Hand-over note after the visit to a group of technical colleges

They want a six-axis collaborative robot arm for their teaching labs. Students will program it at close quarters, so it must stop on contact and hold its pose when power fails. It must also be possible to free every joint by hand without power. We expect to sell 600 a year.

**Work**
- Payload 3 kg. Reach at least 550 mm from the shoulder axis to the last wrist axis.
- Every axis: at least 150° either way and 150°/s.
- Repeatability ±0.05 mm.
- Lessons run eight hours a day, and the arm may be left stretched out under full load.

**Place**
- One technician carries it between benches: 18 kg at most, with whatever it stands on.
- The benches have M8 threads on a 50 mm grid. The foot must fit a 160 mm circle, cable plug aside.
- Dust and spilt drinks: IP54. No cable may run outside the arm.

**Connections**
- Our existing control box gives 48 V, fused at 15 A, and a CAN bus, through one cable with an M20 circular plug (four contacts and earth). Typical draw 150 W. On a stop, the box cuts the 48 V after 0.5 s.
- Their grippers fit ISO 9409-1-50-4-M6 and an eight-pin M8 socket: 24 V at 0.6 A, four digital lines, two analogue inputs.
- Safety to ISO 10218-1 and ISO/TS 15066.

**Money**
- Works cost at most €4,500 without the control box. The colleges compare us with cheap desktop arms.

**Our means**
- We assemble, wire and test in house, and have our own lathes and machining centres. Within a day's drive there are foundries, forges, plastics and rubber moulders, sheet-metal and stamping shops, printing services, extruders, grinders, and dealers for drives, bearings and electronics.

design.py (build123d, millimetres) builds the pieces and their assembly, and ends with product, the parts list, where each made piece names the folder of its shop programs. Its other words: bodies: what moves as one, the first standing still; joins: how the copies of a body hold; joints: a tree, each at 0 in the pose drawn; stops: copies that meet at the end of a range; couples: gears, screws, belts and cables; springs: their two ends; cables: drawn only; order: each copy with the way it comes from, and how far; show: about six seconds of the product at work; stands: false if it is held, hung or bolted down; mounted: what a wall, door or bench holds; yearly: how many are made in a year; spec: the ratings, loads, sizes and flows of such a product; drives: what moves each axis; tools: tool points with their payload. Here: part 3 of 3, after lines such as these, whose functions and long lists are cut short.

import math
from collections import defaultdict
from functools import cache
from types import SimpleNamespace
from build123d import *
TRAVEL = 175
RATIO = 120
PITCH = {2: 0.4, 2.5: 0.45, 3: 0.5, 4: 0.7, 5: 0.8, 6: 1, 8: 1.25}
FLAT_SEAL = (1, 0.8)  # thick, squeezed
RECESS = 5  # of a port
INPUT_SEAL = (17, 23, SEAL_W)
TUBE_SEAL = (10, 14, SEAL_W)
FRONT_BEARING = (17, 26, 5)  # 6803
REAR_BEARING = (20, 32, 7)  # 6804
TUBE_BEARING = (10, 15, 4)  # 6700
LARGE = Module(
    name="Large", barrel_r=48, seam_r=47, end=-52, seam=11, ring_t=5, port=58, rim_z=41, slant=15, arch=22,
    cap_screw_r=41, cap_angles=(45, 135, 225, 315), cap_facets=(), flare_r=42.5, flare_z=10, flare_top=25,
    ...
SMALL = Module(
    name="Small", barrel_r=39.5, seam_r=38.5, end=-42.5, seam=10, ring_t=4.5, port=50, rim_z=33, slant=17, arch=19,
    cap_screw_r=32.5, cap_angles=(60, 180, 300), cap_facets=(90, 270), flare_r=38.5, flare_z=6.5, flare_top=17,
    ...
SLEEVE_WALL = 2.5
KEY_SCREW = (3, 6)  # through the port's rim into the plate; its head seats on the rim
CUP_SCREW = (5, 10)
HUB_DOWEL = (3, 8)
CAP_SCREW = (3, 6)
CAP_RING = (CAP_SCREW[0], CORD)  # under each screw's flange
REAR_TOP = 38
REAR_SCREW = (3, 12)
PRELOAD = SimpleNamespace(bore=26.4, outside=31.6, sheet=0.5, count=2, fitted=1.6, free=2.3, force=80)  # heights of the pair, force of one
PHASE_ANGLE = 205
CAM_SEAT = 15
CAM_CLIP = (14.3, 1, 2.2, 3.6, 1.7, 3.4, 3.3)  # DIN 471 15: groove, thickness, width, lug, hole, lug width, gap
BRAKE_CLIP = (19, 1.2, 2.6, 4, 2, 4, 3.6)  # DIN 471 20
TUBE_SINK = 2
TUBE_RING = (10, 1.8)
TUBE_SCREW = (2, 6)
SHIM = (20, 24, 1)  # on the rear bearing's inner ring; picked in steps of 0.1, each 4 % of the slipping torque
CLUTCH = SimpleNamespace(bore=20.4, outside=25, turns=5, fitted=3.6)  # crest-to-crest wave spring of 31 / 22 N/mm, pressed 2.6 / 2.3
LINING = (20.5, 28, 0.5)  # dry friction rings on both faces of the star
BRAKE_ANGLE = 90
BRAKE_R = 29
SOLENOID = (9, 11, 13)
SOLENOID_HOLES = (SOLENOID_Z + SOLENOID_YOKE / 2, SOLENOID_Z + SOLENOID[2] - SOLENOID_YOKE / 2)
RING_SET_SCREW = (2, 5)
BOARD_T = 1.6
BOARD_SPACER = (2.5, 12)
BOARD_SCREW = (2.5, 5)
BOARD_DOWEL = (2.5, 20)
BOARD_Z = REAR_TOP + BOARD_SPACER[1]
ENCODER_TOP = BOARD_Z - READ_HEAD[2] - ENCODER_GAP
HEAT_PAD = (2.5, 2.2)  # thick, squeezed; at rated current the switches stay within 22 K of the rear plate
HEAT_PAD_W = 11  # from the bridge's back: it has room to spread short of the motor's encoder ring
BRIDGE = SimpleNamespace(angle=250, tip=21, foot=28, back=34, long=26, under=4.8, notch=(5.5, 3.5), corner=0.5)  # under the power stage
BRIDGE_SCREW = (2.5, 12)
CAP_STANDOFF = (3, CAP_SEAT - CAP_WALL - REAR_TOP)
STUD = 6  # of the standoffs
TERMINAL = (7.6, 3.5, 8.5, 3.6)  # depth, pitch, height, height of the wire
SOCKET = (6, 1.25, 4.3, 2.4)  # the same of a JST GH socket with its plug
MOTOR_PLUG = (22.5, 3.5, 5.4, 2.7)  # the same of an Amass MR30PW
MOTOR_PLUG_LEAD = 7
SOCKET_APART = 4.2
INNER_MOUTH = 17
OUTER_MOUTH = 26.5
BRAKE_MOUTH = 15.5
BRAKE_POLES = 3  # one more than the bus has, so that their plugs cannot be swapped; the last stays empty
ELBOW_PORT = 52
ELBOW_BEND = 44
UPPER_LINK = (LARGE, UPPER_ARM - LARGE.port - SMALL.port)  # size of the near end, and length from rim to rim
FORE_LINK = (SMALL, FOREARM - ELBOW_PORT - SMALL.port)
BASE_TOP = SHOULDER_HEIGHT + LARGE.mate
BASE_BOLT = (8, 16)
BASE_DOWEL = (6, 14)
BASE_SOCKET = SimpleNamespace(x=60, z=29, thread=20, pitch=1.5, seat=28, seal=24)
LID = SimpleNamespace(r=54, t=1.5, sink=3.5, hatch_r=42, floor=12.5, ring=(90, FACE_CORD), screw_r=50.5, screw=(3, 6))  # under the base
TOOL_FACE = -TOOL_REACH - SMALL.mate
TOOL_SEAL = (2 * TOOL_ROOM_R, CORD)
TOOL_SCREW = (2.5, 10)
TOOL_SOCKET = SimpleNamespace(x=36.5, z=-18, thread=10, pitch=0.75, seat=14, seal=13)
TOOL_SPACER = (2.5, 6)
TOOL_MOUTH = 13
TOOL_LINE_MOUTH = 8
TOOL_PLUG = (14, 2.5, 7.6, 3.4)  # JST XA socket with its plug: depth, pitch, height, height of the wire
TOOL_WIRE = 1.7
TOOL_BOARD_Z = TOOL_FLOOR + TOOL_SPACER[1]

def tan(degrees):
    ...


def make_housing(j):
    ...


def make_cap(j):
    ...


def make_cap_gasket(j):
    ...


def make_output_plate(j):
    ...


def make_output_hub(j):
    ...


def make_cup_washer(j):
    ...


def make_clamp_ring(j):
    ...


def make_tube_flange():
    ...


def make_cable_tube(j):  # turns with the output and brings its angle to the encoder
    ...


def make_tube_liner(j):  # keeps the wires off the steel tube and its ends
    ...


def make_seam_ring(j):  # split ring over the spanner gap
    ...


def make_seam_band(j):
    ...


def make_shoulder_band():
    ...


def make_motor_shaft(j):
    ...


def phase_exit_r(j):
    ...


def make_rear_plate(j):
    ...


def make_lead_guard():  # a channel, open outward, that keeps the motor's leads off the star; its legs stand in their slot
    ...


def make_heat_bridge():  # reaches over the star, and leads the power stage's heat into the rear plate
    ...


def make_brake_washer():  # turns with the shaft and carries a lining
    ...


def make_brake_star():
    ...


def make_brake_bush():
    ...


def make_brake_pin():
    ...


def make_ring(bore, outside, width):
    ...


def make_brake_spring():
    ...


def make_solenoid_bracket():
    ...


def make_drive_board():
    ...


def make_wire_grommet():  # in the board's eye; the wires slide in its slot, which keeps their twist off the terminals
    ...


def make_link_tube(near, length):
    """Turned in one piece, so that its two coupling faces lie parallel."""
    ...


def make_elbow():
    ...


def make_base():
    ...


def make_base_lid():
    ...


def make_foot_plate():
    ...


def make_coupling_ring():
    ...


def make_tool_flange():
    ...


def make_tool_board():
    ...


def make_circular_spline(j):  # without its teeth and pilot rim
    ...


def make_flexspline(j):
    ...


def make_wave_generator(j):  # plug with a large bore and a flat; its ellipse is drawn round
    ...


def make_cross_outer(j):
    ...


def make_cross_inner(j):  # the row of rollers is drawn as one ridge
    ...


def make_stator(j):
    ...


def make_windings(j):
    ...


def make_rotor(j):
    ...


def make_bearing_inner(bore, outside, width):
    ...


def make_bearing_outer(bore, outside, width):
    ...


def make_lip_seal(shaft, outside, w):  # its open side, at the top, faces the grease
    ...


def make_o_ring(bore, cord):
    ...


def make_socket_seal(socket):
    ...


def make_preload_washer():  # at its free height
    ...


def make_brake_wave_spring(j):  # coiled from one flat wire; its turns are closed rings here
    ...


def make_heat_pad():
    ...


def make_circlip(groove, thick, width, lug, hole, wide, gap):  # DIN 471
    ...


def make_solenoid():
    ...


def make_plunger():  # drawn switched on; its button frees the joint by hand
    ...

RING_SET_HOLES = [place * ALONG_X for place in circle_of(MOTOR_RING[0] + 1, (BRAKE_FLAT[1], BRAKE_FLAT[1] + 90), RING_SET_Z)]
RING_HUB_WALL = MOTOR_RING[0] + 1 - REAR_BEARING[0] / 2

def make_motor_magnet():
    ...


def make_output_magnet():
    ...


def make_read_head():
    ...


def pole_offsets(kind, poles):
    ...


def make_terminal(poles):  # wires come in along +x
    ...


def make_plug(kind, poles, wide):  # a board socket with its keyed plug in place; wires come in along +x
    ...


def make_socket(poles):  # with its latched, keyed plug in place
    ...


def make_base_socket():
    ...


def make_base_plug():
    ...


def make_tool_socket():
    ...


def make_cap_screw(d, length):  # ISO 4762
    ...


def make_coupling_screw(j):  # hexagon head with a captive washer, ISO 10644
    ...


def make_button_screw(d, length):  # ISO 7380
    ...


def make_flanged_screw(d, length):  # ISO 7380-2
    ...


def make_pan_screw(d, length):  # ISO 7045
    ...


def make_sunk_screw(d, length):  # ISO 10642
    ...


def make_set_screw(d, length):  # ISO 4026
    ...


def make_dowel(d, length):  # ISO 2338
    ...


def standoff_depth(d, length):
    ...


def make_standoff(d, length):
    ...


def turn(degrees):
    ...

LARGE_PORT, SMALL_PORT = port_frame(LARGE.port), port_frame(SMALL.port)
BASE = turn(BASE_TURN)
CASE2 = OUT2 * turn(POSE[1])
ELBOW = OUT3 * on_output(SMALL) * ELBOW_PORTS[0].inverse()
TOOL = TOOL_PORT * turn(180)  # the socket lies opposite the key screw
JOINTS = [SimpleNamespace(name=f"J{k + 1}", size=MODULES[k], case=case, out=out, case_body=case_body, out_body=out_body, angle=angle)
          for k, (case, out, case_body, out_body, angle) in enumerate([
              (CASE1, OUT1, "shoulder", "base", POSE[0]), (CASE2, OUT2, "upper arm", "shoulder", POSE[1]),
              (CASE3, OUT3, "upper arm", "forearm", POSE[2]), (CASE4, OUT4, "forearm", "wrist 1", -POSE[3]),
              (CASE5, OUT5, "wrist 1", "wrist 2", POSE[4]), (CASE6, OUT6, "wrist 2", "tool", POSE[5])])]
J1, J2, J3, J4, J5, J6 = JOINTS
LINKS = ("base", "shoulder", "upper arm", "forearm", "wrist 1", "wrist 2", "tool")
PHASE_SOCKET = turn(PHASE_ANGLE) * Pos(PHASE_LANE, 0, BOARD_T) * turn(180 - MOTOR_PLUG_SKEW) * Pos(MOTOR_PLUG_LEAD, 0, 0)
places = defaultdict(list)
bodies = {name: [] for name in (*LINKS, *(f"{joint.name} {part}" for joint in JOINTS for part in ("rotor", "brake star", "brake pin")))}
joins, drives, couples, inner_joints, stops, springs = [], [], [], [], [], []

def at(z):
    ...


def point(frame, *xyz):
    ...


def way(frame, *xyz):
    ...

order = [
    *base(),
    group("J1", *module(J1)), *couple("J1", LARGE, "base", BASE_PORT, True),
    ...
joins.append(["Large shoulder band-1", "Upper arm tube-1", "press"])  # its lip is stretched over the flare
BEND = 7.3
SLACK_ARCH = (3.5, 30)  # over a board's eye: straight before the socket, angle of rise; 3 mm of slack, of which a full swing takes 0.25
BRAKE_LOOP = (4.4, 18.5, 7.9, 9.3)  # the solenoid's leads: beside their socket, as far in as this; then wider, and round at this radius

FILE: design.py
# Diameter, colour, place in the bundle through a tube, its socket on a drive board and on the tool board, and its side and pole there.
# All are fine-stranded, for torsion. Blue and white are a twisted pair
HARNESS = [SimpleNamespace(d=d, colour=colour, across=across, row=row, y=side * SOCKET_APART + pole * socket[1] / 2, z=socket[3],
                           tool_y=side * SOCKET_APART + pole * last[1] / 2, tool_z=last[3]) for d, colour, (across, row), socket, last, side, pole in (
    (2.2, "red", (0, 1.7), TERMINAL, TOOL_PLUG, 1, 1), (2.2, "black", (0, -0.5), TERMINAL, TOOL_PLUG, 1, -1),
    (1, "blue", (0.5, -2.1), SOCKET, SOCKET, -1, 1), (1, "white", (-0.5, -2.1), SOCKET, SOCKET, -1, -1))]


def run(body, frame, corners, radius=BEND):
    """Points and directions of a wire along straights with rounded corners."""
    corners = [Vector(c) for c in corners]
    legs = [(b - a).normalized() for a, b in zip(corners, corners[1:])]
    marks = [(corners[0], legs[0])]
    for corner, before, after in zip(corners[1:], legs, legs[1:]):
        half = math.radians(before.get_angle(after)) / 2
        marks += [(corner - before * radius * math.tan(half), before),
                  (corner + (after - before).normalized() * radius * (1 / math.cos(half) - 1), (before + after).normalized()),
                  (corner + after * radius * math.tan(half), after)]
    marks.append((corners[-1], legs[-1]))
    return [[body, point(frame, *p), way(frame, *d)] for p, d in marks]


def backward(marks):
    return [[body, p, [-v for v in d]] for body, p, d in reversed(marks)]


def twist(wire, frame, near_body, far_body, start, stop, degrees):
    """The bundle winds by so many degrees between two heights on a frame's axis."""
    steps = [(body, frame * at(start + share * (stop - start)) * turn(share * degrees)) for body, share in ((near_body, 0.25), (near_body, 0.5), (far_body, 0.75))]
    lean = Vector(-wire.row * math.radians(degrees), wire.across * math.radians(degrees), stop - start).normalized()
    return [[body, point(step, wire.across, wire.row, 0), way(step, *lean)] for body, step in steps]


def port_to_board(joint, wire, lay=1):
    """From the middle of a port through the window and up beside the stator to the board's rim."""
    j, level, across = joint.size, BOARD_Z + BOARD_T + wire.z, lay * wire.across
    mouth, lane = j.port - RECESS + TUBE_SINK, (j.inner_r + j.stator_d / 2 + SLEEVE_WALL) / 2
    return run(joint.case_body, joint.case, [(mouth + 2, -wire.row, across), (mouth - 4 + across, -wire.row, across), (lane + 0.5 + across, -wire.row, 17 + across),
                                             (max(lane, OUTER_MOUTH + BEND + 0.6) + max(across, 0), -wire.y, level), (OUTER_MOUTH, -wire.y, level)])


def board_to_output(joint, wire):
    """From the board's middle in a slack arch down the cable tube, in which the wires lie straight at the middle of the joint's travel."""
    j, level, (straight, rise) = joint.size, BOARD_Z + BOARD_T + wire.z, SLACK_ARCH
    foot, top = straight - INNER_MOUTH, ENCODER_TOP - 1
    arch = [(-INNER_MOUTH, wire.y, level), (foot, wire.y, level), (wire.across, wire.row, level - foot * tan(rise)), (wire.across, wire.row, top)]
    return (run(joint.case_body, joint.case, arch)
            + twist(wire, joint.case, joint.case_body, joint.out_body, top, j.face + TUBE_SINK + 2, -joint.angle if j is LARGE else joint.angle))


def harness(wire):
    """One wire's six lengths, from the base socket from board to board."""
    x, y = wire.across, wire.row
    from_socket = run("base", BASE, [(11 - BASE_SOCKET.x, y, BASE_SOCKET.z - x), (x, y, BASE_SOCKET.z - x), (x, y, BASE_TOP)], 30)
    upper_arm = twist(wire, CASE2 * LARGE_PORT, "upper arm", "upper arm", 0, UPPER_LINK[1], 180)  # a half turn that never moves
    elbow = run("forearm", ELBOW, [(-x, -y, ELBOW_PORT + 1), (-x, -y, -x), (ELBOW_PORT + 1, -y, -x)], ELBOW_BEND + x)
    return [from_socket + backward(board_to_output(J1, wire)),
            board_to_output(J2, wire) + port_to_board(J1, wire),
            backward(port_to_board(J2, wire)) + upper_arm + port_to_board(J3, wire, -1),
            board_to_output(J3, wire) + elbow + port_to_board(J4, wire),
            board_to_output(J4, wire) + port_to_board(J5, wire),
            board_to_output(J5, wire) + port_to_board(J6, wire)]


def to_tool(wire):
    x, y, level = -wire.across, -wire.row, TOOL_BOARD_Z + BOARD_T + wire.tool_z
    return board_to_output(J6, wire) + run("tool", TOOL, [(x, y, 1), (x, y, level), (-TOOL_LINE_MOUTH, -wire.tool_y, level)])

def phase_leads(joint):
    """Outward within the rear plate's slot, then up through the guard."""
    j, level, plug = joint.size, BOARD_Z + BOARD_T + MOTOR_PLUG[3], turn(-PHASE_ANGLE) * PHASE_SOCKET
    r, top, bend = phase_exit_r(j), j.stack_z + j.stack + j.winding, 3.3 * j.phase_d

    def lead(y):
        lane, mouth = point(plug, -MOTOR_PLUG_LEAD, y, 0)[:2], point(plug, 0, y, 0)[:2]
        knee = min(bend, (REAR_TOP - top + lane[0] - r) / 5)
        crank = [(r, lane[1], top + knee), (*lane, REAR_TOP - knee)] if lane[0] - r > j.phase_d else []
        return [(r, lane[1], top), *crank, (*lane, level), (*mouth, level)]

    return [run(joint.case_body, joint.case * turn(PHASE_ANGLE), lead(y), bend) for y in pole_offsets(MOTOR_PLUG, 3)]


def brake_leads(joint):
    """Past their socket and round into its mouth; the loop gives the plug its stroke."""
    level, (beside, knee, wide, end) = BOARD_Z + BOARD_T + SOCKET[3], BRAKE_LOOP

    def lead(y):
        return [(BRAKE_R - SOLENOID[0] / 2, beside - y), (knee - y / 2, beside - y), (knee - y / 2 - wide + beside, wide - y),
                (end + y, wide - y), (end + y, y), (BRAKE_MOUTH, y)]

    return [run(joint.case_body, joint.case * turn(BRAKE_ANGLE), [(*corner, level) for corner in lead(y)], 3.1) for y in pole_offsets(SOCKET, 2)]


def tool_leads():
    return [run("tool", TOOL, [(TOOL_SOCKET.x - 9, 0.8 * y, TOOL_SOCKET.z), (TOOL_MOUTH, y, TOOL_BOARD_Z + BOARD_T + SOCKET[3])]) for y in pole_offsets(SOCKET, 8)]


def placed(name, piece):
    return [place * piece for place in places[name]]


if __name__ == "__main__":
    assembly = Compound(children=[
        *placed("Large housing", make_housing(LARGE)),  # Large housing
        *placed("Large cap", make_cap(LARGE)),  # Large cap
        *placed("Large cap gasket", make_cap_gasket(LARGE)),  # Large cap gasket
        *placed("Large output plate", make_output_plate(LARGE)),  # Large output plate
        *placed("Large output hub", make_output_hub(LARGE)),  # Large output hub
        *placed("Large cup washer", make_cup_washer(LARGE)),  # Large cup washer
        *placed("Large clamp ring", make_clamp_ring(LARGE)),  # Large clamp ring
        *placed("Large motor shaft", make_motor_shaft(LARGE)),  # Large motor shaft
        *placed("Large rear plate", make_rear_plate(LARGE)),  # Large rear plate
        *placed("Large cable tube", make_cable_tube(LARGE)),  # Large cable tube
        *placed("Large seam ring", make_seam_ring(LARGE)),  # Large seam ring
        *placed("Large seam band", make_seam_band(LARGE)),  # Large seam band
        *placed("Large circular spline", make_circular_spline(LARGE)),  # Large circular spline
        *placed("Large flexspline", make_flexspline(LARGE)),  # Large flexspline
        *placed("Large wave generator", make_wave_generator(LARGE)),  # Large wave generator
        *placed("Large output bearing outer", make_cross_outer(LARGE)),  # Large output bearing outer
        *placed("Large output bearing inner", make_cross_inner(LARGE)),  # Large output bearing inner
        *placed("Large stator", make_stator(LARGE)),  # Large stator
        *placed("Large windings", make_windings(LARGE)),  # Large windings
        *placed("Large rotor", make_rotor(LARGE)),  # Large rotor
        *placed("Large output seal", make_lip_seal(*LARGE.output_seal)),  # Large output seal
        *placed("Large tube liner", make_tube_liner(LARGE)),  # Large tube liner
        *placed("Large housing O ring", make_o_ring(*LARGE.housing_ring)),  # Large housing O ring
        *placed("Large outer hub O ring", make_o_ring(*LARGE.outer_hub_ring)),  # Large outer hub O ring
        *placed("Large inner hub O ring", make_o_ring(*LARGE.inner_hub_ring)),  # Large inner hub O ring
        *placed("Large port O ring", make_o_ring(*LARGE.port_ring)),  # Large port O ring
        *placed("Large brake wave spring", make_brake_wave_spring(LARGE)),  # Large brake wave spring
        *placed("Large spline screw", make_cap_screw(*LARGE.spline_screw)),  # Large spline screw
        *placed("Large ring screw", make_cap_screw(*LARGE.ring_screw)),  # Large ring screw
        *placed("Large hub screw", make_cap_screw(*LARGE.hub_screw)),  # Large hub screw
        *placed("Large coupling screw", make_coupling_screw(LARGE)),  # Large coupling screw
        *placed("Small housing", make_housing(SMALL)),  # Small housing
        *placed("Small cap", make_cap(SMALL)),  # Small cap
        *placed("Small cap gasket", make_cap_gasket(SMALL)),  # Small cap gasket
        *placed("Small output plate", make_output_plate(SMALL)),  # Small output plate
        *placed("Small output hub", make_output_hub(SMALL)),  # Small output hub
        *placed("Small cup washer", make_cup_washer(SMALL)),  # Small cup washer
        *placed("Small clamp ring", make_clamp_ring(SMALL)),  # Small clamp ring
        *placed("Small motor shaft", make_motor_shaft(SMALL)),  # Small motor shaft
        *placed("Small rear plate", make_rear_plate(SMALL)),  # Small rear plate
        *placed("Small cable tube", make_cable_tube(SMALL)),  # Small cable tube
        *placed("Small seam ring", make_seam_ring(SMALL)),  # Small seam ring
        *placed("Small seam band", make_seam_band(SMALL)),  # Small seam band
        *placed("Small circular spline", make_circular_spline(SMALL)),  # Small circular spline
        *placed("Small flexspline", make_flexspline(SMALL)),  # Small flexspline
        *placed("Small wave generator", make_wave_generator(SMALL)),  # Small wave generator
        *placed("Small output bearing outer", make_cross_outer(SMALL)),  # Small output bearing outer
        *placed("Small output bearing inner", make_cross_inner(SMALL)),  # Small output bearing inner
        *placed("Small stator", make_stator(SMALL)),  # Small stator
        *placed("Small windings", make_windings(SMALL)),  # Small windings
        *placed("Small rotor", make_rotor(SMALL)),  # Small rotor
        *placed("Small output seal", make_lip_seal(*SMALL.output_seal)),  # Small output seal
        *placed("Small tube liner", make_tube_liner(SMALL)),  # Small tube liner
        *placed("Small housing O ring", make_o_ring(*SMALL.housing_ring)),  # Small housing O ring
        *placed("Small outer hub O ring", make_o_ring(*SMALL.outer_hub_ring)),  # Small outer hub O ring
        *placed("Small inner hub O ring", make_o_ring(*SMALL.inner_hub_ring)),  # Small inner hub O ring
        *placed("Small port O ring", make_o_ring(*SMALL.port_ring)),  # Small port O ring
        *placed("Small brake wave spring", make_brake_wave_spring(SMALL)),  # Small brake wave spring
        *placed("Small spline screw", make_cap_screw(*SMALL.spline_screw)),  # Small spline screw
        *placed("Small ring screw", make_cap_screw(*SMALL.ring_screw)),  # Small ring screw
        *placed("Small hub screw", make_cap_screw(*SMALL.hub_screw)),  # Small hub screw
        *placed("Small coupling screw", make_coupling_screw(SMALL)),  # Small coupling screw
        *placed("Foot plate", make_foot_plate()),  # Foot plate
        *placed("Base", make_base()),  # Base
        *placed("Base lid", make_base_lid()),  # Base lid
        *placed("Elbow", make_elbow()),  # Elbow
        *placed("Tube flange", make_tube_flange()),  # Tube flange
        *placed("Lead guard", make_lead_guard()),  # Lead guard
        *placed("Heat bridge", make_heat_bridge()),  # Heat bridge
        *placed("Brake star", make_brake_star()),  # Brake star
        *placed("Brake washer", make_brake_washer()),  # Brake washer
        *placed("Brake bush", make_brake_bush()),  # Brake bush
        *placed("Brake pin", make_brake_pin()),  # Brake pin
        *placed("Brake spring", make_brake_spring()),  # Brake spring
        *placed("Solenoid bracket", make_solenoid_bracket()),  # Solenoid bracket
        *placed("Drive board", make_drive_board()),  # Drive board
        *placed("Wire grommet", make_wire_grommet()),  # Wire grommet
        *placed("Coupling ring", make_coupling_ring()),  # Coupling ring
        *placed("Tool flange", make_tool_flange()),  # Tool flange
        *placed("Tool board", make_tool_board()),  # Tool board
        *placed("Solenoid", make_solenoid()),  # Solenoid
        *placed("Base socket", make_base_socket()),  # Base socket
        *placed("Base plug", make_base_plug()),  # Base plug
        *placed("Tool socket", make_tool_socket()),  # Tool socket
        *placed("Upper arm tube", make_link_tube(*UPPER_LINK)),  # Upper arm tube
        *placed("Forearm tube", make_link_tube(*FORE_LINK)),  # Forearm tube
        *placed("Large shoulder band", make_shoulder_band()),  # Large shoulder band
        *placed("Front bearing outer", make_bearing_outer(*FRONT_BEARING)),  # Front bearing outer
        *placed("Front bearing inner", make_bearing_inner(*FRONT_BEARING)),  # Front bearing inner
        *placed("Rear bearing outer", make_bearing_outer(*REAR_BEARING)),  # Rear bearing outer
        *placed("Rear bearing inner", make_bearing_inner(*REAR_BEARING)),  # Rear bearing inner
        *placed("Tube bearing outer", make_bearing_outer(*TUBE_BEARING)),  # Tube bearing outer
        *placed("Tube bearing inner", make_bearing_inner(*TUBE_BEARING)),  # Tube bearing inner
        *placed("Input seal", make_lip_seal(*INPUT_SEAL)),  # Input seal
        *placed("Tube seal", make_lip_seal(*TUBE_SEAL)),  # Tube seal
        *placed("Tube O ring", make_o_ring(*TUBE_RING)),  # Tube O ring
        *placed("Lid O ring", make_o_ring(*LID.ring)),  # Lid O ring
        *placed("Tool O ring", make_o_ring(*TOOL_SEAL)),  # Tool O ring
        *placed("Base socket seal", make_socket_seal(BASE_SOCKET)),  # Base socket seal
        *placed("Tool socket seal", make_socket_seal(TOOL_SOCKET)),  # Tool socket seal
        *placed("Preload washer", make_preload_washer()),  # Preload washer
        *placed("Brake shim", make_ring(*SHIM)),  # Brake shim
        *placed("Brake lining", make_ring(*LINING)),  # Brake lining
        *placed("Heat pad", make_heat_pad()),  # Heat pad
        *placed("Brake circlip", make_circlip(*BRAKE_CLIP)),  # Brake circlip
        *placed("Cam circlip", make_circlip(*CAM_CLIP)),  # Cam circlip
        *placed("Solenoid plunger", make_plunger()),  # Solenoid plunger
        *placed("Motor encoder ring", make_motor_magnet()),  # Motor encoder ring
        *placed("Output encoder ring", make_output_magnet()),  # Output encoder ring
        *placed("Motor read head", make_read_head()),  # Motor read head
        *placed("Output read head", make_read_head()),  # Output read head
        *placed("Power terminal", make_terminal(2)),  # Power terminal
        *placed("Motor socket", make_plug(MOTOR_PLUG, 3, 12)),  # Motor socket
        *placed("Tool power socket", make_plug(TOOL_PLUG, 2, 7.5)),  # Tool power socket
        *placed("Bus socket", make_socket(2)),  # Bus socket
        *placed("Brake socket", make_socket(BRAKE_POLES)),  # Brake socket
        *placed("Tool lead socket", make_socket(8)),  # Tool lead socket
        *placed("Cap standoff", make_standoff(*CAP_STANDOFF)),  # Cap standoff
        *placed("Board spacer", make_standoff(*BOARD_SPACER)),  # Board spacer
        *placed("Tool board spacer", make_standoff(*TOOL_SPACER)),  # Tool board spacer
        *placed("Rear plate screw", make_cap_screw(*REAR_SCREW)),  # Rear plate screw
        *placed("Bridge screw", make_cap_screw(*BRIDGE_SCREW)),  # Bridge screw
        *placed("Cup screw", make_cap_screw(*CUP_SCREW)),  # Cup screw
        *placed("Tube flange screw", make_pan_screw(*TUBE_SCREW)),  # Tube flange screw
        *placed("Bracket screw", make_pan_screw(*TUBE_SCREW)),  # Bracket screw
        *placed("Solenoid screw", make_pan_screw(2, 3)),  # Solenoid screw
        *placed("Board screw", make_pan_screw(*BOARD_SCREW)),  # Board screw
        *placed("Cap screw", make_flanged_screw(*CAP_SCREW)),  # Cap screw
        *placed("Cap O ring", make_o_ring(*CAP_RING)),  # Cap O ring
        *placed("Lid screw", make_button_screw(*LID.screw)),  # Lid screw
        *placed("Coupling ring screw", make_sunk_screw(*TOOL_SCREW)),  # Coupling ring screw
        *placed("Key screw", make_cap_screw(*KEY_SCREW)),  # Key screw
        *placed("Encoder set screw", make_set_screw(*RING_SET_SCREW)),  # Encoder set screw
        *placed("Base bolt", make_cap_screw(*BASE_BOLT)),  # Base bolt
        *placed("Hub dowel", make_dowel(*HUB_DOWEL)),  # Hub dowel
        *placed("Board dowel", make_dowel(*BOARD_DOWEL)),  # Board dowel
        *placed("Base dowel", make_dowel(*BASE_DOWEL)),  # Base dowel
    ])


# ================================================================ list of pieces
ORANGE = "#e8860c paint"
BLACK = "#16171a paint"
ALUMINIUM = "aluminium 6061-T6"


def made(name, material, finish, **more):
    return {name: {"folder": name.lower().replace(" ", "_"), "material": material, "finish": finish, **more}}


def bought(name, material, finish, grams, **more):
    return {"bought": name, "material": material, "finish": finish, "grams": grams, **more}


def screw(standard, size, finish="blackened steel"):
    return {"bought": f"{standard} M{size[0]}x{size[1]}", "finish": finish}


def thread(male, d, pitch, start, stop):
    return {"male": male, "d": d, "pitch": pitch, "from": start, "to": stop}


def standoff(d, length, grams):
    return bought(f"male-female hexagon standoff M{d} x {length} + {STUD}, brass", "brass", "nickel", grams, threads=[
        thread(True, d, PITCH[d], [0, 0, 0], [0, 0, -STUD]), thread(False, d, PITCH[d], [0, 0, length], [0, 0, length - standoff_depth(d, length)])])


def o_ring_of(size):
    return {"bought": f"ORING {size[0]:g}x{size[1]:g}"}


def shaft_seal(size, grams):
    return bought("rotary shaft seal {} x {} x {}, type G, nbr".format(*size), "rubber NBR", "black rubber", grams)


def module_pieces(j, plate, grams):
    n = j.name
    gear = (f"strain wave reducer, high-torque cup component set {j.gear} (as CSG-{j.gear}-{RATIO}-2A), {RATIO} to 1, {j.gear_average} N m average, "
            f"{j.gear_peak} N m peak, solid wave generator with bore {CAM_SEAT}, boss ground outside")
    motor = f"frameless torque motor {j.stator_d} x {j.stack}, bore {j.rotor_bore}, {j.motor_torque} N m"
    cross = f"crossed roller bearing {j.cross_bore} x {j.cross_od} x {j.cross_w}, split outer ring"
    return {
        **made(f"{n} housing", "aluminium A356", ORANGE),
        **made(f"{n} cap", "PC-ABS", "#1b1d22 plastic"),
        **made(f"{n} cap gasket", "foam", "black rubber"),
        **made(f"{n} output plate", *plate),
        **made(f"{n} output hub", "alloy steel 42CrMo4", "blackened steel"),
        **made(f"{n} cup washer", "spring steel", "bright steel"),
        **made(f"{n} clamp ring", *plate),
        **made(f"{n} motor shaft", "stainless steel 420", "stainless steel"),
        **made(f"{n} rear plate", ALUMINIUM, "aluminium"),
        **made(f"{n} cable tube", "stainless steel 304", "stainless steel"),
        **made(f"{n} tube liner", "PTFE", "white plastic", set=True),
        **made(f"{n} seam ring", "acetal (POM)", "black plastic", flexible=True),
        **made(f"{n} seam band", "rubber NBR", "black rubber"),
        f"{n} circular spline": bought(gear, "cast iron", "grey steel", grams[0]),
        f"{n} flexspline": bought(gear, "alloy steel", "bright steel", grams[1]),
        f"{n} wave generator": bought(gear, "bearing steel", "bright steel", grams[2]),
        f"{n} output bearing outer": bought(cross, "bearing steel", "ground steel", grams[3]),
        f"{n} output bearing inner": bought(cross, "bearing steel", "ground steel", grams[4]),
        f"{n} stator": bought(motor, "laminated silicon steel", "steel", grams[5]),
        f"{n} windings": bought(motor, "copper, potted", "copper", grams[6]),
        f"{n} rotor": bought(motor, "steel ring with neodymium magnets", "nickel", grams[7]),
        f"{n} output seal": shaft_seal(j.output_seal, grams[8]),
        f"{n} brake wave spring": bought(f"crest-to-crest wave spring {CLUTCH.bore} x {CLUTCH.outside} x {j.clutch_sheet}, {CLUTCH.turns} turns, "
                                         f"free height {j.clutch_free}, {j.clutch_force} N at {CLUTCH.fitted}",
                                         "spring steel", "bright steel", grams[9], flexible=True),
        f"{n} housing O ring": o_ring_of(j.housing_ring),
        f"{n} outer hub O ring": o_ring_of(j.outer_hub_ring),
        f"{n} inner hub O ring": o_ring_of(j.inner_hub_ring),
        f"{n} port O ring": o_ring_of(j.port_ring),
        f"{n} spline screw": screw("ISO4762", j.spline_screw),
        f"{n} ring screw": screw("ISO4762", j.ring_screw),
        f"{n} hub screw": screw("ISO4762", j.hub_screw),
        f"{n} coupling screw": bought("hexagon head screw M{} x {} with captive washer {} x {}, ISO 10644, 10.9".format(*j.bolt, *j.washer),
                                      "steel", "blackened steel", grams[10],
                                      threads=[thread(True, j.bolt[0], PITCH[j.bolt[0]], [0, 0, 0], [0, 0, j.washer[1] - j.bolt[1]])]),
    }


SOLENOID_UNIT = "push solenoid 9 V, 3 W, 27 ohm, class F, frame 13 x 11 x 9, stroke 3, 0.55 N at full stroke, 3.5 N closed"
MOTOR_ENCODER = "magnetic encoder ring 40 on a hub with set screws, and read head, 3.3 V, absolute 17 bit"
OUTPUT_ENCODER = "magnetic encoder ring 25 and read head, 3.3 V, absolute 16 bit"

product = {
    "name": "Six-axis collaborative robot arm, 3 kg",
    "yearly": 600,
    "pieces": {
        **module_pieces(LARGE, ("steel C45", "blackened steel"), (95, 36, 84, 156.8, 113.2, 89.2, 102.9, 71.6, 6, 2.9, 2.3)),
        **module_pieces(SMALL, ("aluminium 7075-T6", "black anodised"), (60, 28, 48, 92.7, 67.3, 69.3, 43, 48.8, 3.5, 2.6, 1)),
        **made("Foot plate", ALUMINIUM, "aluminium"),
        **made("Base", "aluminium A356", BLACK),
        **made("Elbow", "aluminium A356", ORANGE),
        **made("Upper arm tube", ALUMINIUM, ORANGE),
        **made("Forearm tube", ALUMINIUM, ORANGE),
        **made("Large shoulder band", "rubber NBR", "black rubber"),
        **made("Tube flange", ALUMINIUM, "aluminium"),
        **made("Heat bridge", "aluminium 6063-T6", "aluminium"),
        **made("Brake washer", "spring steel", "bright steel"),
        **made("Brake bush", "alloy steel 42CrMo4", "blackened steel"),
        **made("Brake star", "spring steel", "blackened steel"),
        **made("Brake pin", "stainless steel 420", "stainless steel"),
        **made("Brake spring", "stainless steel 304", "stainless steel"),
        **made("Solenoid bracket", "steel DC01", "zinc steel"),
        **made("Drive board", "FR4", "green plastic"),
        **made("Coupling ring", ALUMINIUM, "black anodised"),
        **made("Tool flange", ALUMINIUM, "black anodised"),
        **made("Tool board", "FR4", "green plastic"),
        **made("Base lid", "stainless steel 304", "stainless steel"),
        **made("Wire grommet", "rubber NBR", "black rubber"),
        **made("Lead guard", "PA6", "white plastic"),
        **{f"{place} bearing {ring}": {"bought": f"BEARING {number}"} for place, number in (("Front", 6803), ("Rear", 6804)) for ring in ("outer", "inner")},
        "Tube bearing outer": bought("ball bearing 6700 ZZ, 10 x 15 x 4", "bearing steel", "steel", 1.2),
        "Tube bearing inner": bought("ball bearing 6700 ZZ, 10 x 15 x 4", "bearing steel", "steel", 0.7),
        "Input seal": shaft_seal(INPUT_SEAL, 1),
        "Tube seal": shaft_seal(TUBE_SEAL, 0.4),
        "Tube O ring": o_ring_of(TUBE_RING),
        "Lid O ring": o_ring_of(LID.ring),
        "Tool O ring": o_ring_of(TOOL_SEAL),
        **{f"{place} socket seal": bought(f"flat seal {socket.thread} x {socket.seal} x {FLAT_SEAL[0]}, nbr", "rubber NBR", "black rubber", grams)
           for place, socket, grams in (("Base", BASE_SOCKET, 0.2), ("Tool", TOOL_SOCKET, 0.1))},
        "Preload washer": bought(f"wave spring washer {PRELOAD.outside} x {PRELOAD.bore} x {PRELOAD.sheet}, for a 32 mm seat, {PRELOAD.force} N",
                                 "spring steel", "bright steel", 0.9, flexible=True),
        "Brake shim": bought("shim ring {} x {} x {}, steel".format(*SHIM), "steel strip, cold rolled", "steel", 1.1),
        "Brake lining": bought("friction ring {} x {} x {}, resin-bonded, runs dry, friction 0.3 to 0.45 on steel".format(*LINING),
                               "phenolic friction material", "brown plastic", 0.3),
        "Heat pad": bought(f"thermal gap pad {BRIDGE.long} x {HEAT_PAD_W} x {HEAT_PAD[0]}, putty-soft, insulating, 5 W/mK, adhesive back",
                           "silicone", "grey rubber", 2.2),
        "Brake circlip": bought("shaft circlip DIN 471 20 x 1.2, groove 19 x 1.3", "spring steel", "blackened spring steel", 1.3, flexible=True),
        "Cam circlip": bought("shaft circlip DIN 471 15 x 1, groove 14.3 x 1.1", "spring steel", "blackened spring steel", 0.7, flexible=True),
        "Solenoid": bought(SOLENOID_UNIT, "zinc steel", "zinc steel", 8, threads=[
            thread(False, 2, PITCH[2], [SOLENOID[0] / 2, 0, z], [SOLENOID[0] / 2 - 2.6, 0, z]) for z in SOLENOID_HOLES]),
        "Solenoid plunger": bought(SOLENOID_UNIT, "nickel-plated steel", "steel", 1.2),
        "Motor encoder ring": bought(MOTOR_ENCODER, "stainless steel", "dark grey steel", 17, threads=[
            thread(False, RING_SET_SCREW[0], PITCH[RING_SET_SCREW[0]], point(hole, 0, 0, 0), point(hole, 0, 0, -RING_HUB_WALL)) for hole in RING_SET_HOLES]),
        "Motor read head": bought(MOTOR_ENCODER, "FR4", "black plastic", 0.3),
        "Output encoder ring": bought(OUTPUT_ENCODER, "stainless steel", "dark grey steel", 5.4),
        "Output read head": bought(OUTPUT_ENCODER, "FR4", "black plastic", 0.3),
        "Power terminal": bought("board terminal block with wire guards, 2 poles, pitch 3.5, 17.5 A, for bare stranded wire to 1.5 mm2", "PA6", "green plastic", 1.2),
        "Motor socket": bought("Amass MR30PW connector, 3 poles, socket with keyed plug, 15 A, 30 A peak", "PA6", "yellow plastic", 2.5),
        "Tool power socket": bought("JST XA connector, 2 poles, socket with keyed plug, 3 A, contacts for wire to 0.5 mm2", "PA6", "black plastic", 0.5),
        "Bus socket": bought("JST GH connector, 2 poles, socket with keyed plug, 1 A", "PA6", "white plastic", 0.2),
        "Brake socket": bought(f"JST GH connector, {BRAKE_POLES} poles, socket with keyed plug, 1 A", "PA6", "white plastic", 0.2),
        "Tool lead socket": bought("JST GH connector, 8 poles, socket with keyed plug, 1 A", "PA6", "white plastic", 0.5),
        "Base socket": bought("circular connector, panel socket M20 x 1.5, 4 pins and earth, 60 V, 25 A, IP67", "brass, nickel plated", "nickel", 30, threads=[
            thread(True, BASE_SOCKET.thread, BASE_SOCKET.pitch, [0, 0, 0], [0, 0, -8]), thread(True, BASE_SOCKET.thread, 1, [0, 0, 6], [0, 0, 16])]),
        "Base plug": bought("circular cable plug, 4 contacts and earth, 60 V, 25 A, IP67", "zinc alloy, nickel plated", "nickel", 55, threads=[
            thread(False, BASE_SOCKET.thread, 1, [0, 0, 8], [0, 0, 16])]),
        "Tool socket": bought("circular connector M8 A, 8 pins, panel, front mount, 30 V, 1.5 A", "brass", "blackened steel", 6, threads=[
            thread(True, TOOL_SOCKET.thread, TOOL_SOCKET.pitch, [0, 0, 0], [0, 0, -9])]),
        "Cap standoff": standoff(*CAP_STANDOFF, 4.5),
        "Board spacer": standoff(*BOARD_SPACER, 2.2),
        "Tool board spacer": standoff(*TOOL_SPACER, 1),
        "Rear plate screw": screw("ISO4762", REAR_SCREW),
        "Bridge screw": screw("ISO4762", BRIDGE_SCREW),
        "Cup screw": screw("ISO4762", CUP_SCREW),
        "Tube flange screw": screw("ISO7045", TUBE_SCREW, "stainless steel"),
        "Bracket screw": screw("ISO7045", TUBE_SCREW, "stainless steel"),
        "Solenoid screw": screw("ISO7045", (2, 3), "stainless steel"),
        "Board screw": screw("ISO7045", BOARD_SCREW, "stainless steel"),
        "Cap screw": bought("button head socket screw with flange M{} x {}, ISO 7380-2".format(*CAP_SCREW), "stainless steel", "stainless steel", 0.6,
                            threads=[thread(True, CAP_SCREW[0], PITCH[CAP_SCREW[0]], [0, 0, 0], [0, 0, -CAP_SCREW[1]])]),
        "Cap O ring": o_ring_of(CAP_RING),
        "Lid screw": screw("ISO7380", LID.screw, "stainless steel"),
        "Coupling ring screw": screw("ISO10642", TOOL_SCREW, "stainless steel"),
        "Key screw": screw("ISO4762", KEY_SCREW),
        "Encoder set screw": screw("ISO4026", RING_SET_SCREW),
        "Base bolt": screw("ISO4762", BASE_BOLT),
        "Hub dowel": {"bought": f"ISO2338 {HUB_DOWEL[0]}x{HUB_DOWEL[1]}"},
        "Board dowel": {"bought": f"ISO2338 {BOARD_DOWEL[0]}x{BOARD_DOWEL[1]}"},
        "Base dowel": {"bought": f"ISO2338 {BASE_DOWEL[0]}x{BASE_DOWEL[1]}"},
    },
    "bodies": bodies,
    "joins": joins,
    # The ranges are the controller's. It also keeps the wrist off shoulder and upper arm, which it meets near the ends of J3's range.
    "joints": [
        *[{"name": joint.name, "type": "hinge", "on": on, "moves": moves, "at": point(joint.case, 0, 0, 0), "axis": way(joint.case, 0, 0, 1),
           "range": [-TRAVEL - joint.angle, TRAVEL - joint.angle]} for joint, on, moves in zip(JOINTS, LINKS, LINKS[1:])],
        *inner_joints,
    ],
    "stops": stops,
    "springs": springs,
    "couples": couples,
    # Rated is what the motor gives all day through its gear: 63 and 35 N m. The gears' nominal life holds for 52 and 31 N m at 2000 rpm.
    "drives": drives,
    "tools": [{"on": "Tool flange-1", "at": point(TOOL, 0, 0, TOOL_FACE), "payload_kg": 3}],
    # 48 V, 3 A usual and 12 A peak, fused at 15 A in the control box: through the base socket, red and black 1.5 mm2, from board to board.
    # No plug for 12 A passes the cable tubes, so they are threaded singly, stripped 5 mm and clamped bare, red at the pole marked plus.
    # The box charges the line through 47 ohm and closes its contacts only if that reaches 35 V: a swapped pair draws 1 A through a diode, and does no harm.
    # The last length is 0.5 mm2 and ends in a keyed plug, behind which the tool board has a fuse of 1.5 A.
    # Earth: the base socket's leading contact is part of its shell, which is screwed into the bare thread of the base.
    # CAN bus: blue and white, the same way, ended on the tool board.
    # 12 V, 1 A: a 100 V converter on each drive board, for its gate drivers and brake. 3.3 V, 0.15 A is switched down from that, for logic and encoders.
    # 24 V, 0.8 A: a current-limited converter on the tool board, which the controller switches on, for the tool socket, which eight leads reach.
    # Motors: three half bridges on the joint's board, three phase leads to a keyed plug. Large / small: 0.104 / 0.095 N m an ampere,
    # 7.2 / 4.4 A rated, 38 / 36 V of back-EMF at full speed. The drives limit at 13 / 9 A, where the gears reach their peak torque.
    # Brakes: two low-side switches in series on the joint's board, two leads to its brake socket; the 9 V coil gets the full 12 V (0.44 A) for 0.1 s,
    # so that it pulls in when hot too, and is then pulsed to 0.2 A, which holds 1.3 N.
    # Encoders: both are absolute, with their read heads under the joint's board. The motor's commutates and gives the fine angle;
    # the output's tells the motor's turn at power-on. Phase currents, voltage and temperature are sensed on the board.
    # Stop button: on the pendant, stop category 1. The drives ramp down in 0.4 s (80 N m on J2's gear); after 0.5 s a safety relay in the box
    # opens two contacts in the 48 V line. Under 41 V or over 56 V each board's comparators cut its gate drivers and its brake, and the pins rise at rest.
    # The box's brake resistor chops at 52 V on the supply's side of those contacts, and never lies across the opened line: if the power fails
    # at speed, the back-EMF finds no load, and the clutches brake alone.
    "cables": [
        *[{"d": wire.d, "finish": f"{wire.colour} plastic", "through": marks} for wire in HARNESS for marks in harness(wire)],
        *[{"d": min(wire.d, TOOL_WIRE), "finish": f"{wire.colour} plastic", "through": to_tool(wire)} for wire in HARNESS],
        *[{"d": joint.size.phase_d, "finish": "black plastic", "through": marks} for joint in JOINTS for marks in phase_leads(joint)],
        *[{"d": 1, "finish": "yellow plastic", "through": marks} for joint in JOINTS for marks in brake_leads(joint)],
        *[{"d": 0.9, "finish": f"{colour} plastic", "through": marks}
          for colour, marks in zip(("white", "brown", "green", "yellow", "grey", "pink", "blue", "red"), tool_leads())],
    ],
    "order": order,
    "show": [
        {"move": {"J1": -50, "J2": 5, "J3": 45, "J4": 50, "J5": 0, "J6": 0}, "seconds": 1.1},
        {"move": {"J1": -50, "J2": 24, "J3": 52, "J4": 76, "J5": 0, "J6": 0}, "seconds": 0.7},
        {"move": {"J1": -50, "J2": 5, "J3": 45, "J4": 50, "J5": 0, "J6": -90}, "seconds": 0.7},
        {"move": {"J1": 10, "J2": -10, "J3": 30, "J4": 20, "J5": -70, "J6": 0}, "seconds": 0.9},
        {"move": {"J1": 70, "J2": 15, "J3": 30, "J4": 45, "J5": 0, "J6": 90}, "seconds": 0.9},
        {"move": {"J1": 70, "J2": 33, "J3": 35, "J4": 68, "J5": 0, "J6": 90}, "seconds": 0.7},
        {"move": {"J1": 0, "J2": 0, "J3": 0, "J4": 0, "J5": 0, "J6": 0}, "seconds": 1.2},
    ],
    "stands": False,
    "mounted": ["Foot plate-1"],  # by four countersunk screws that belong to the bench
    # 16.23 kg of arm and 0.35 kg of foot plate
    "spec": {"grams": 16580, "volts": 48, "watts": 150, "ip": 54, "mates": [["Tool flange-1", "PCD 50"], ["Base-1", "PCD 120"]]},
}
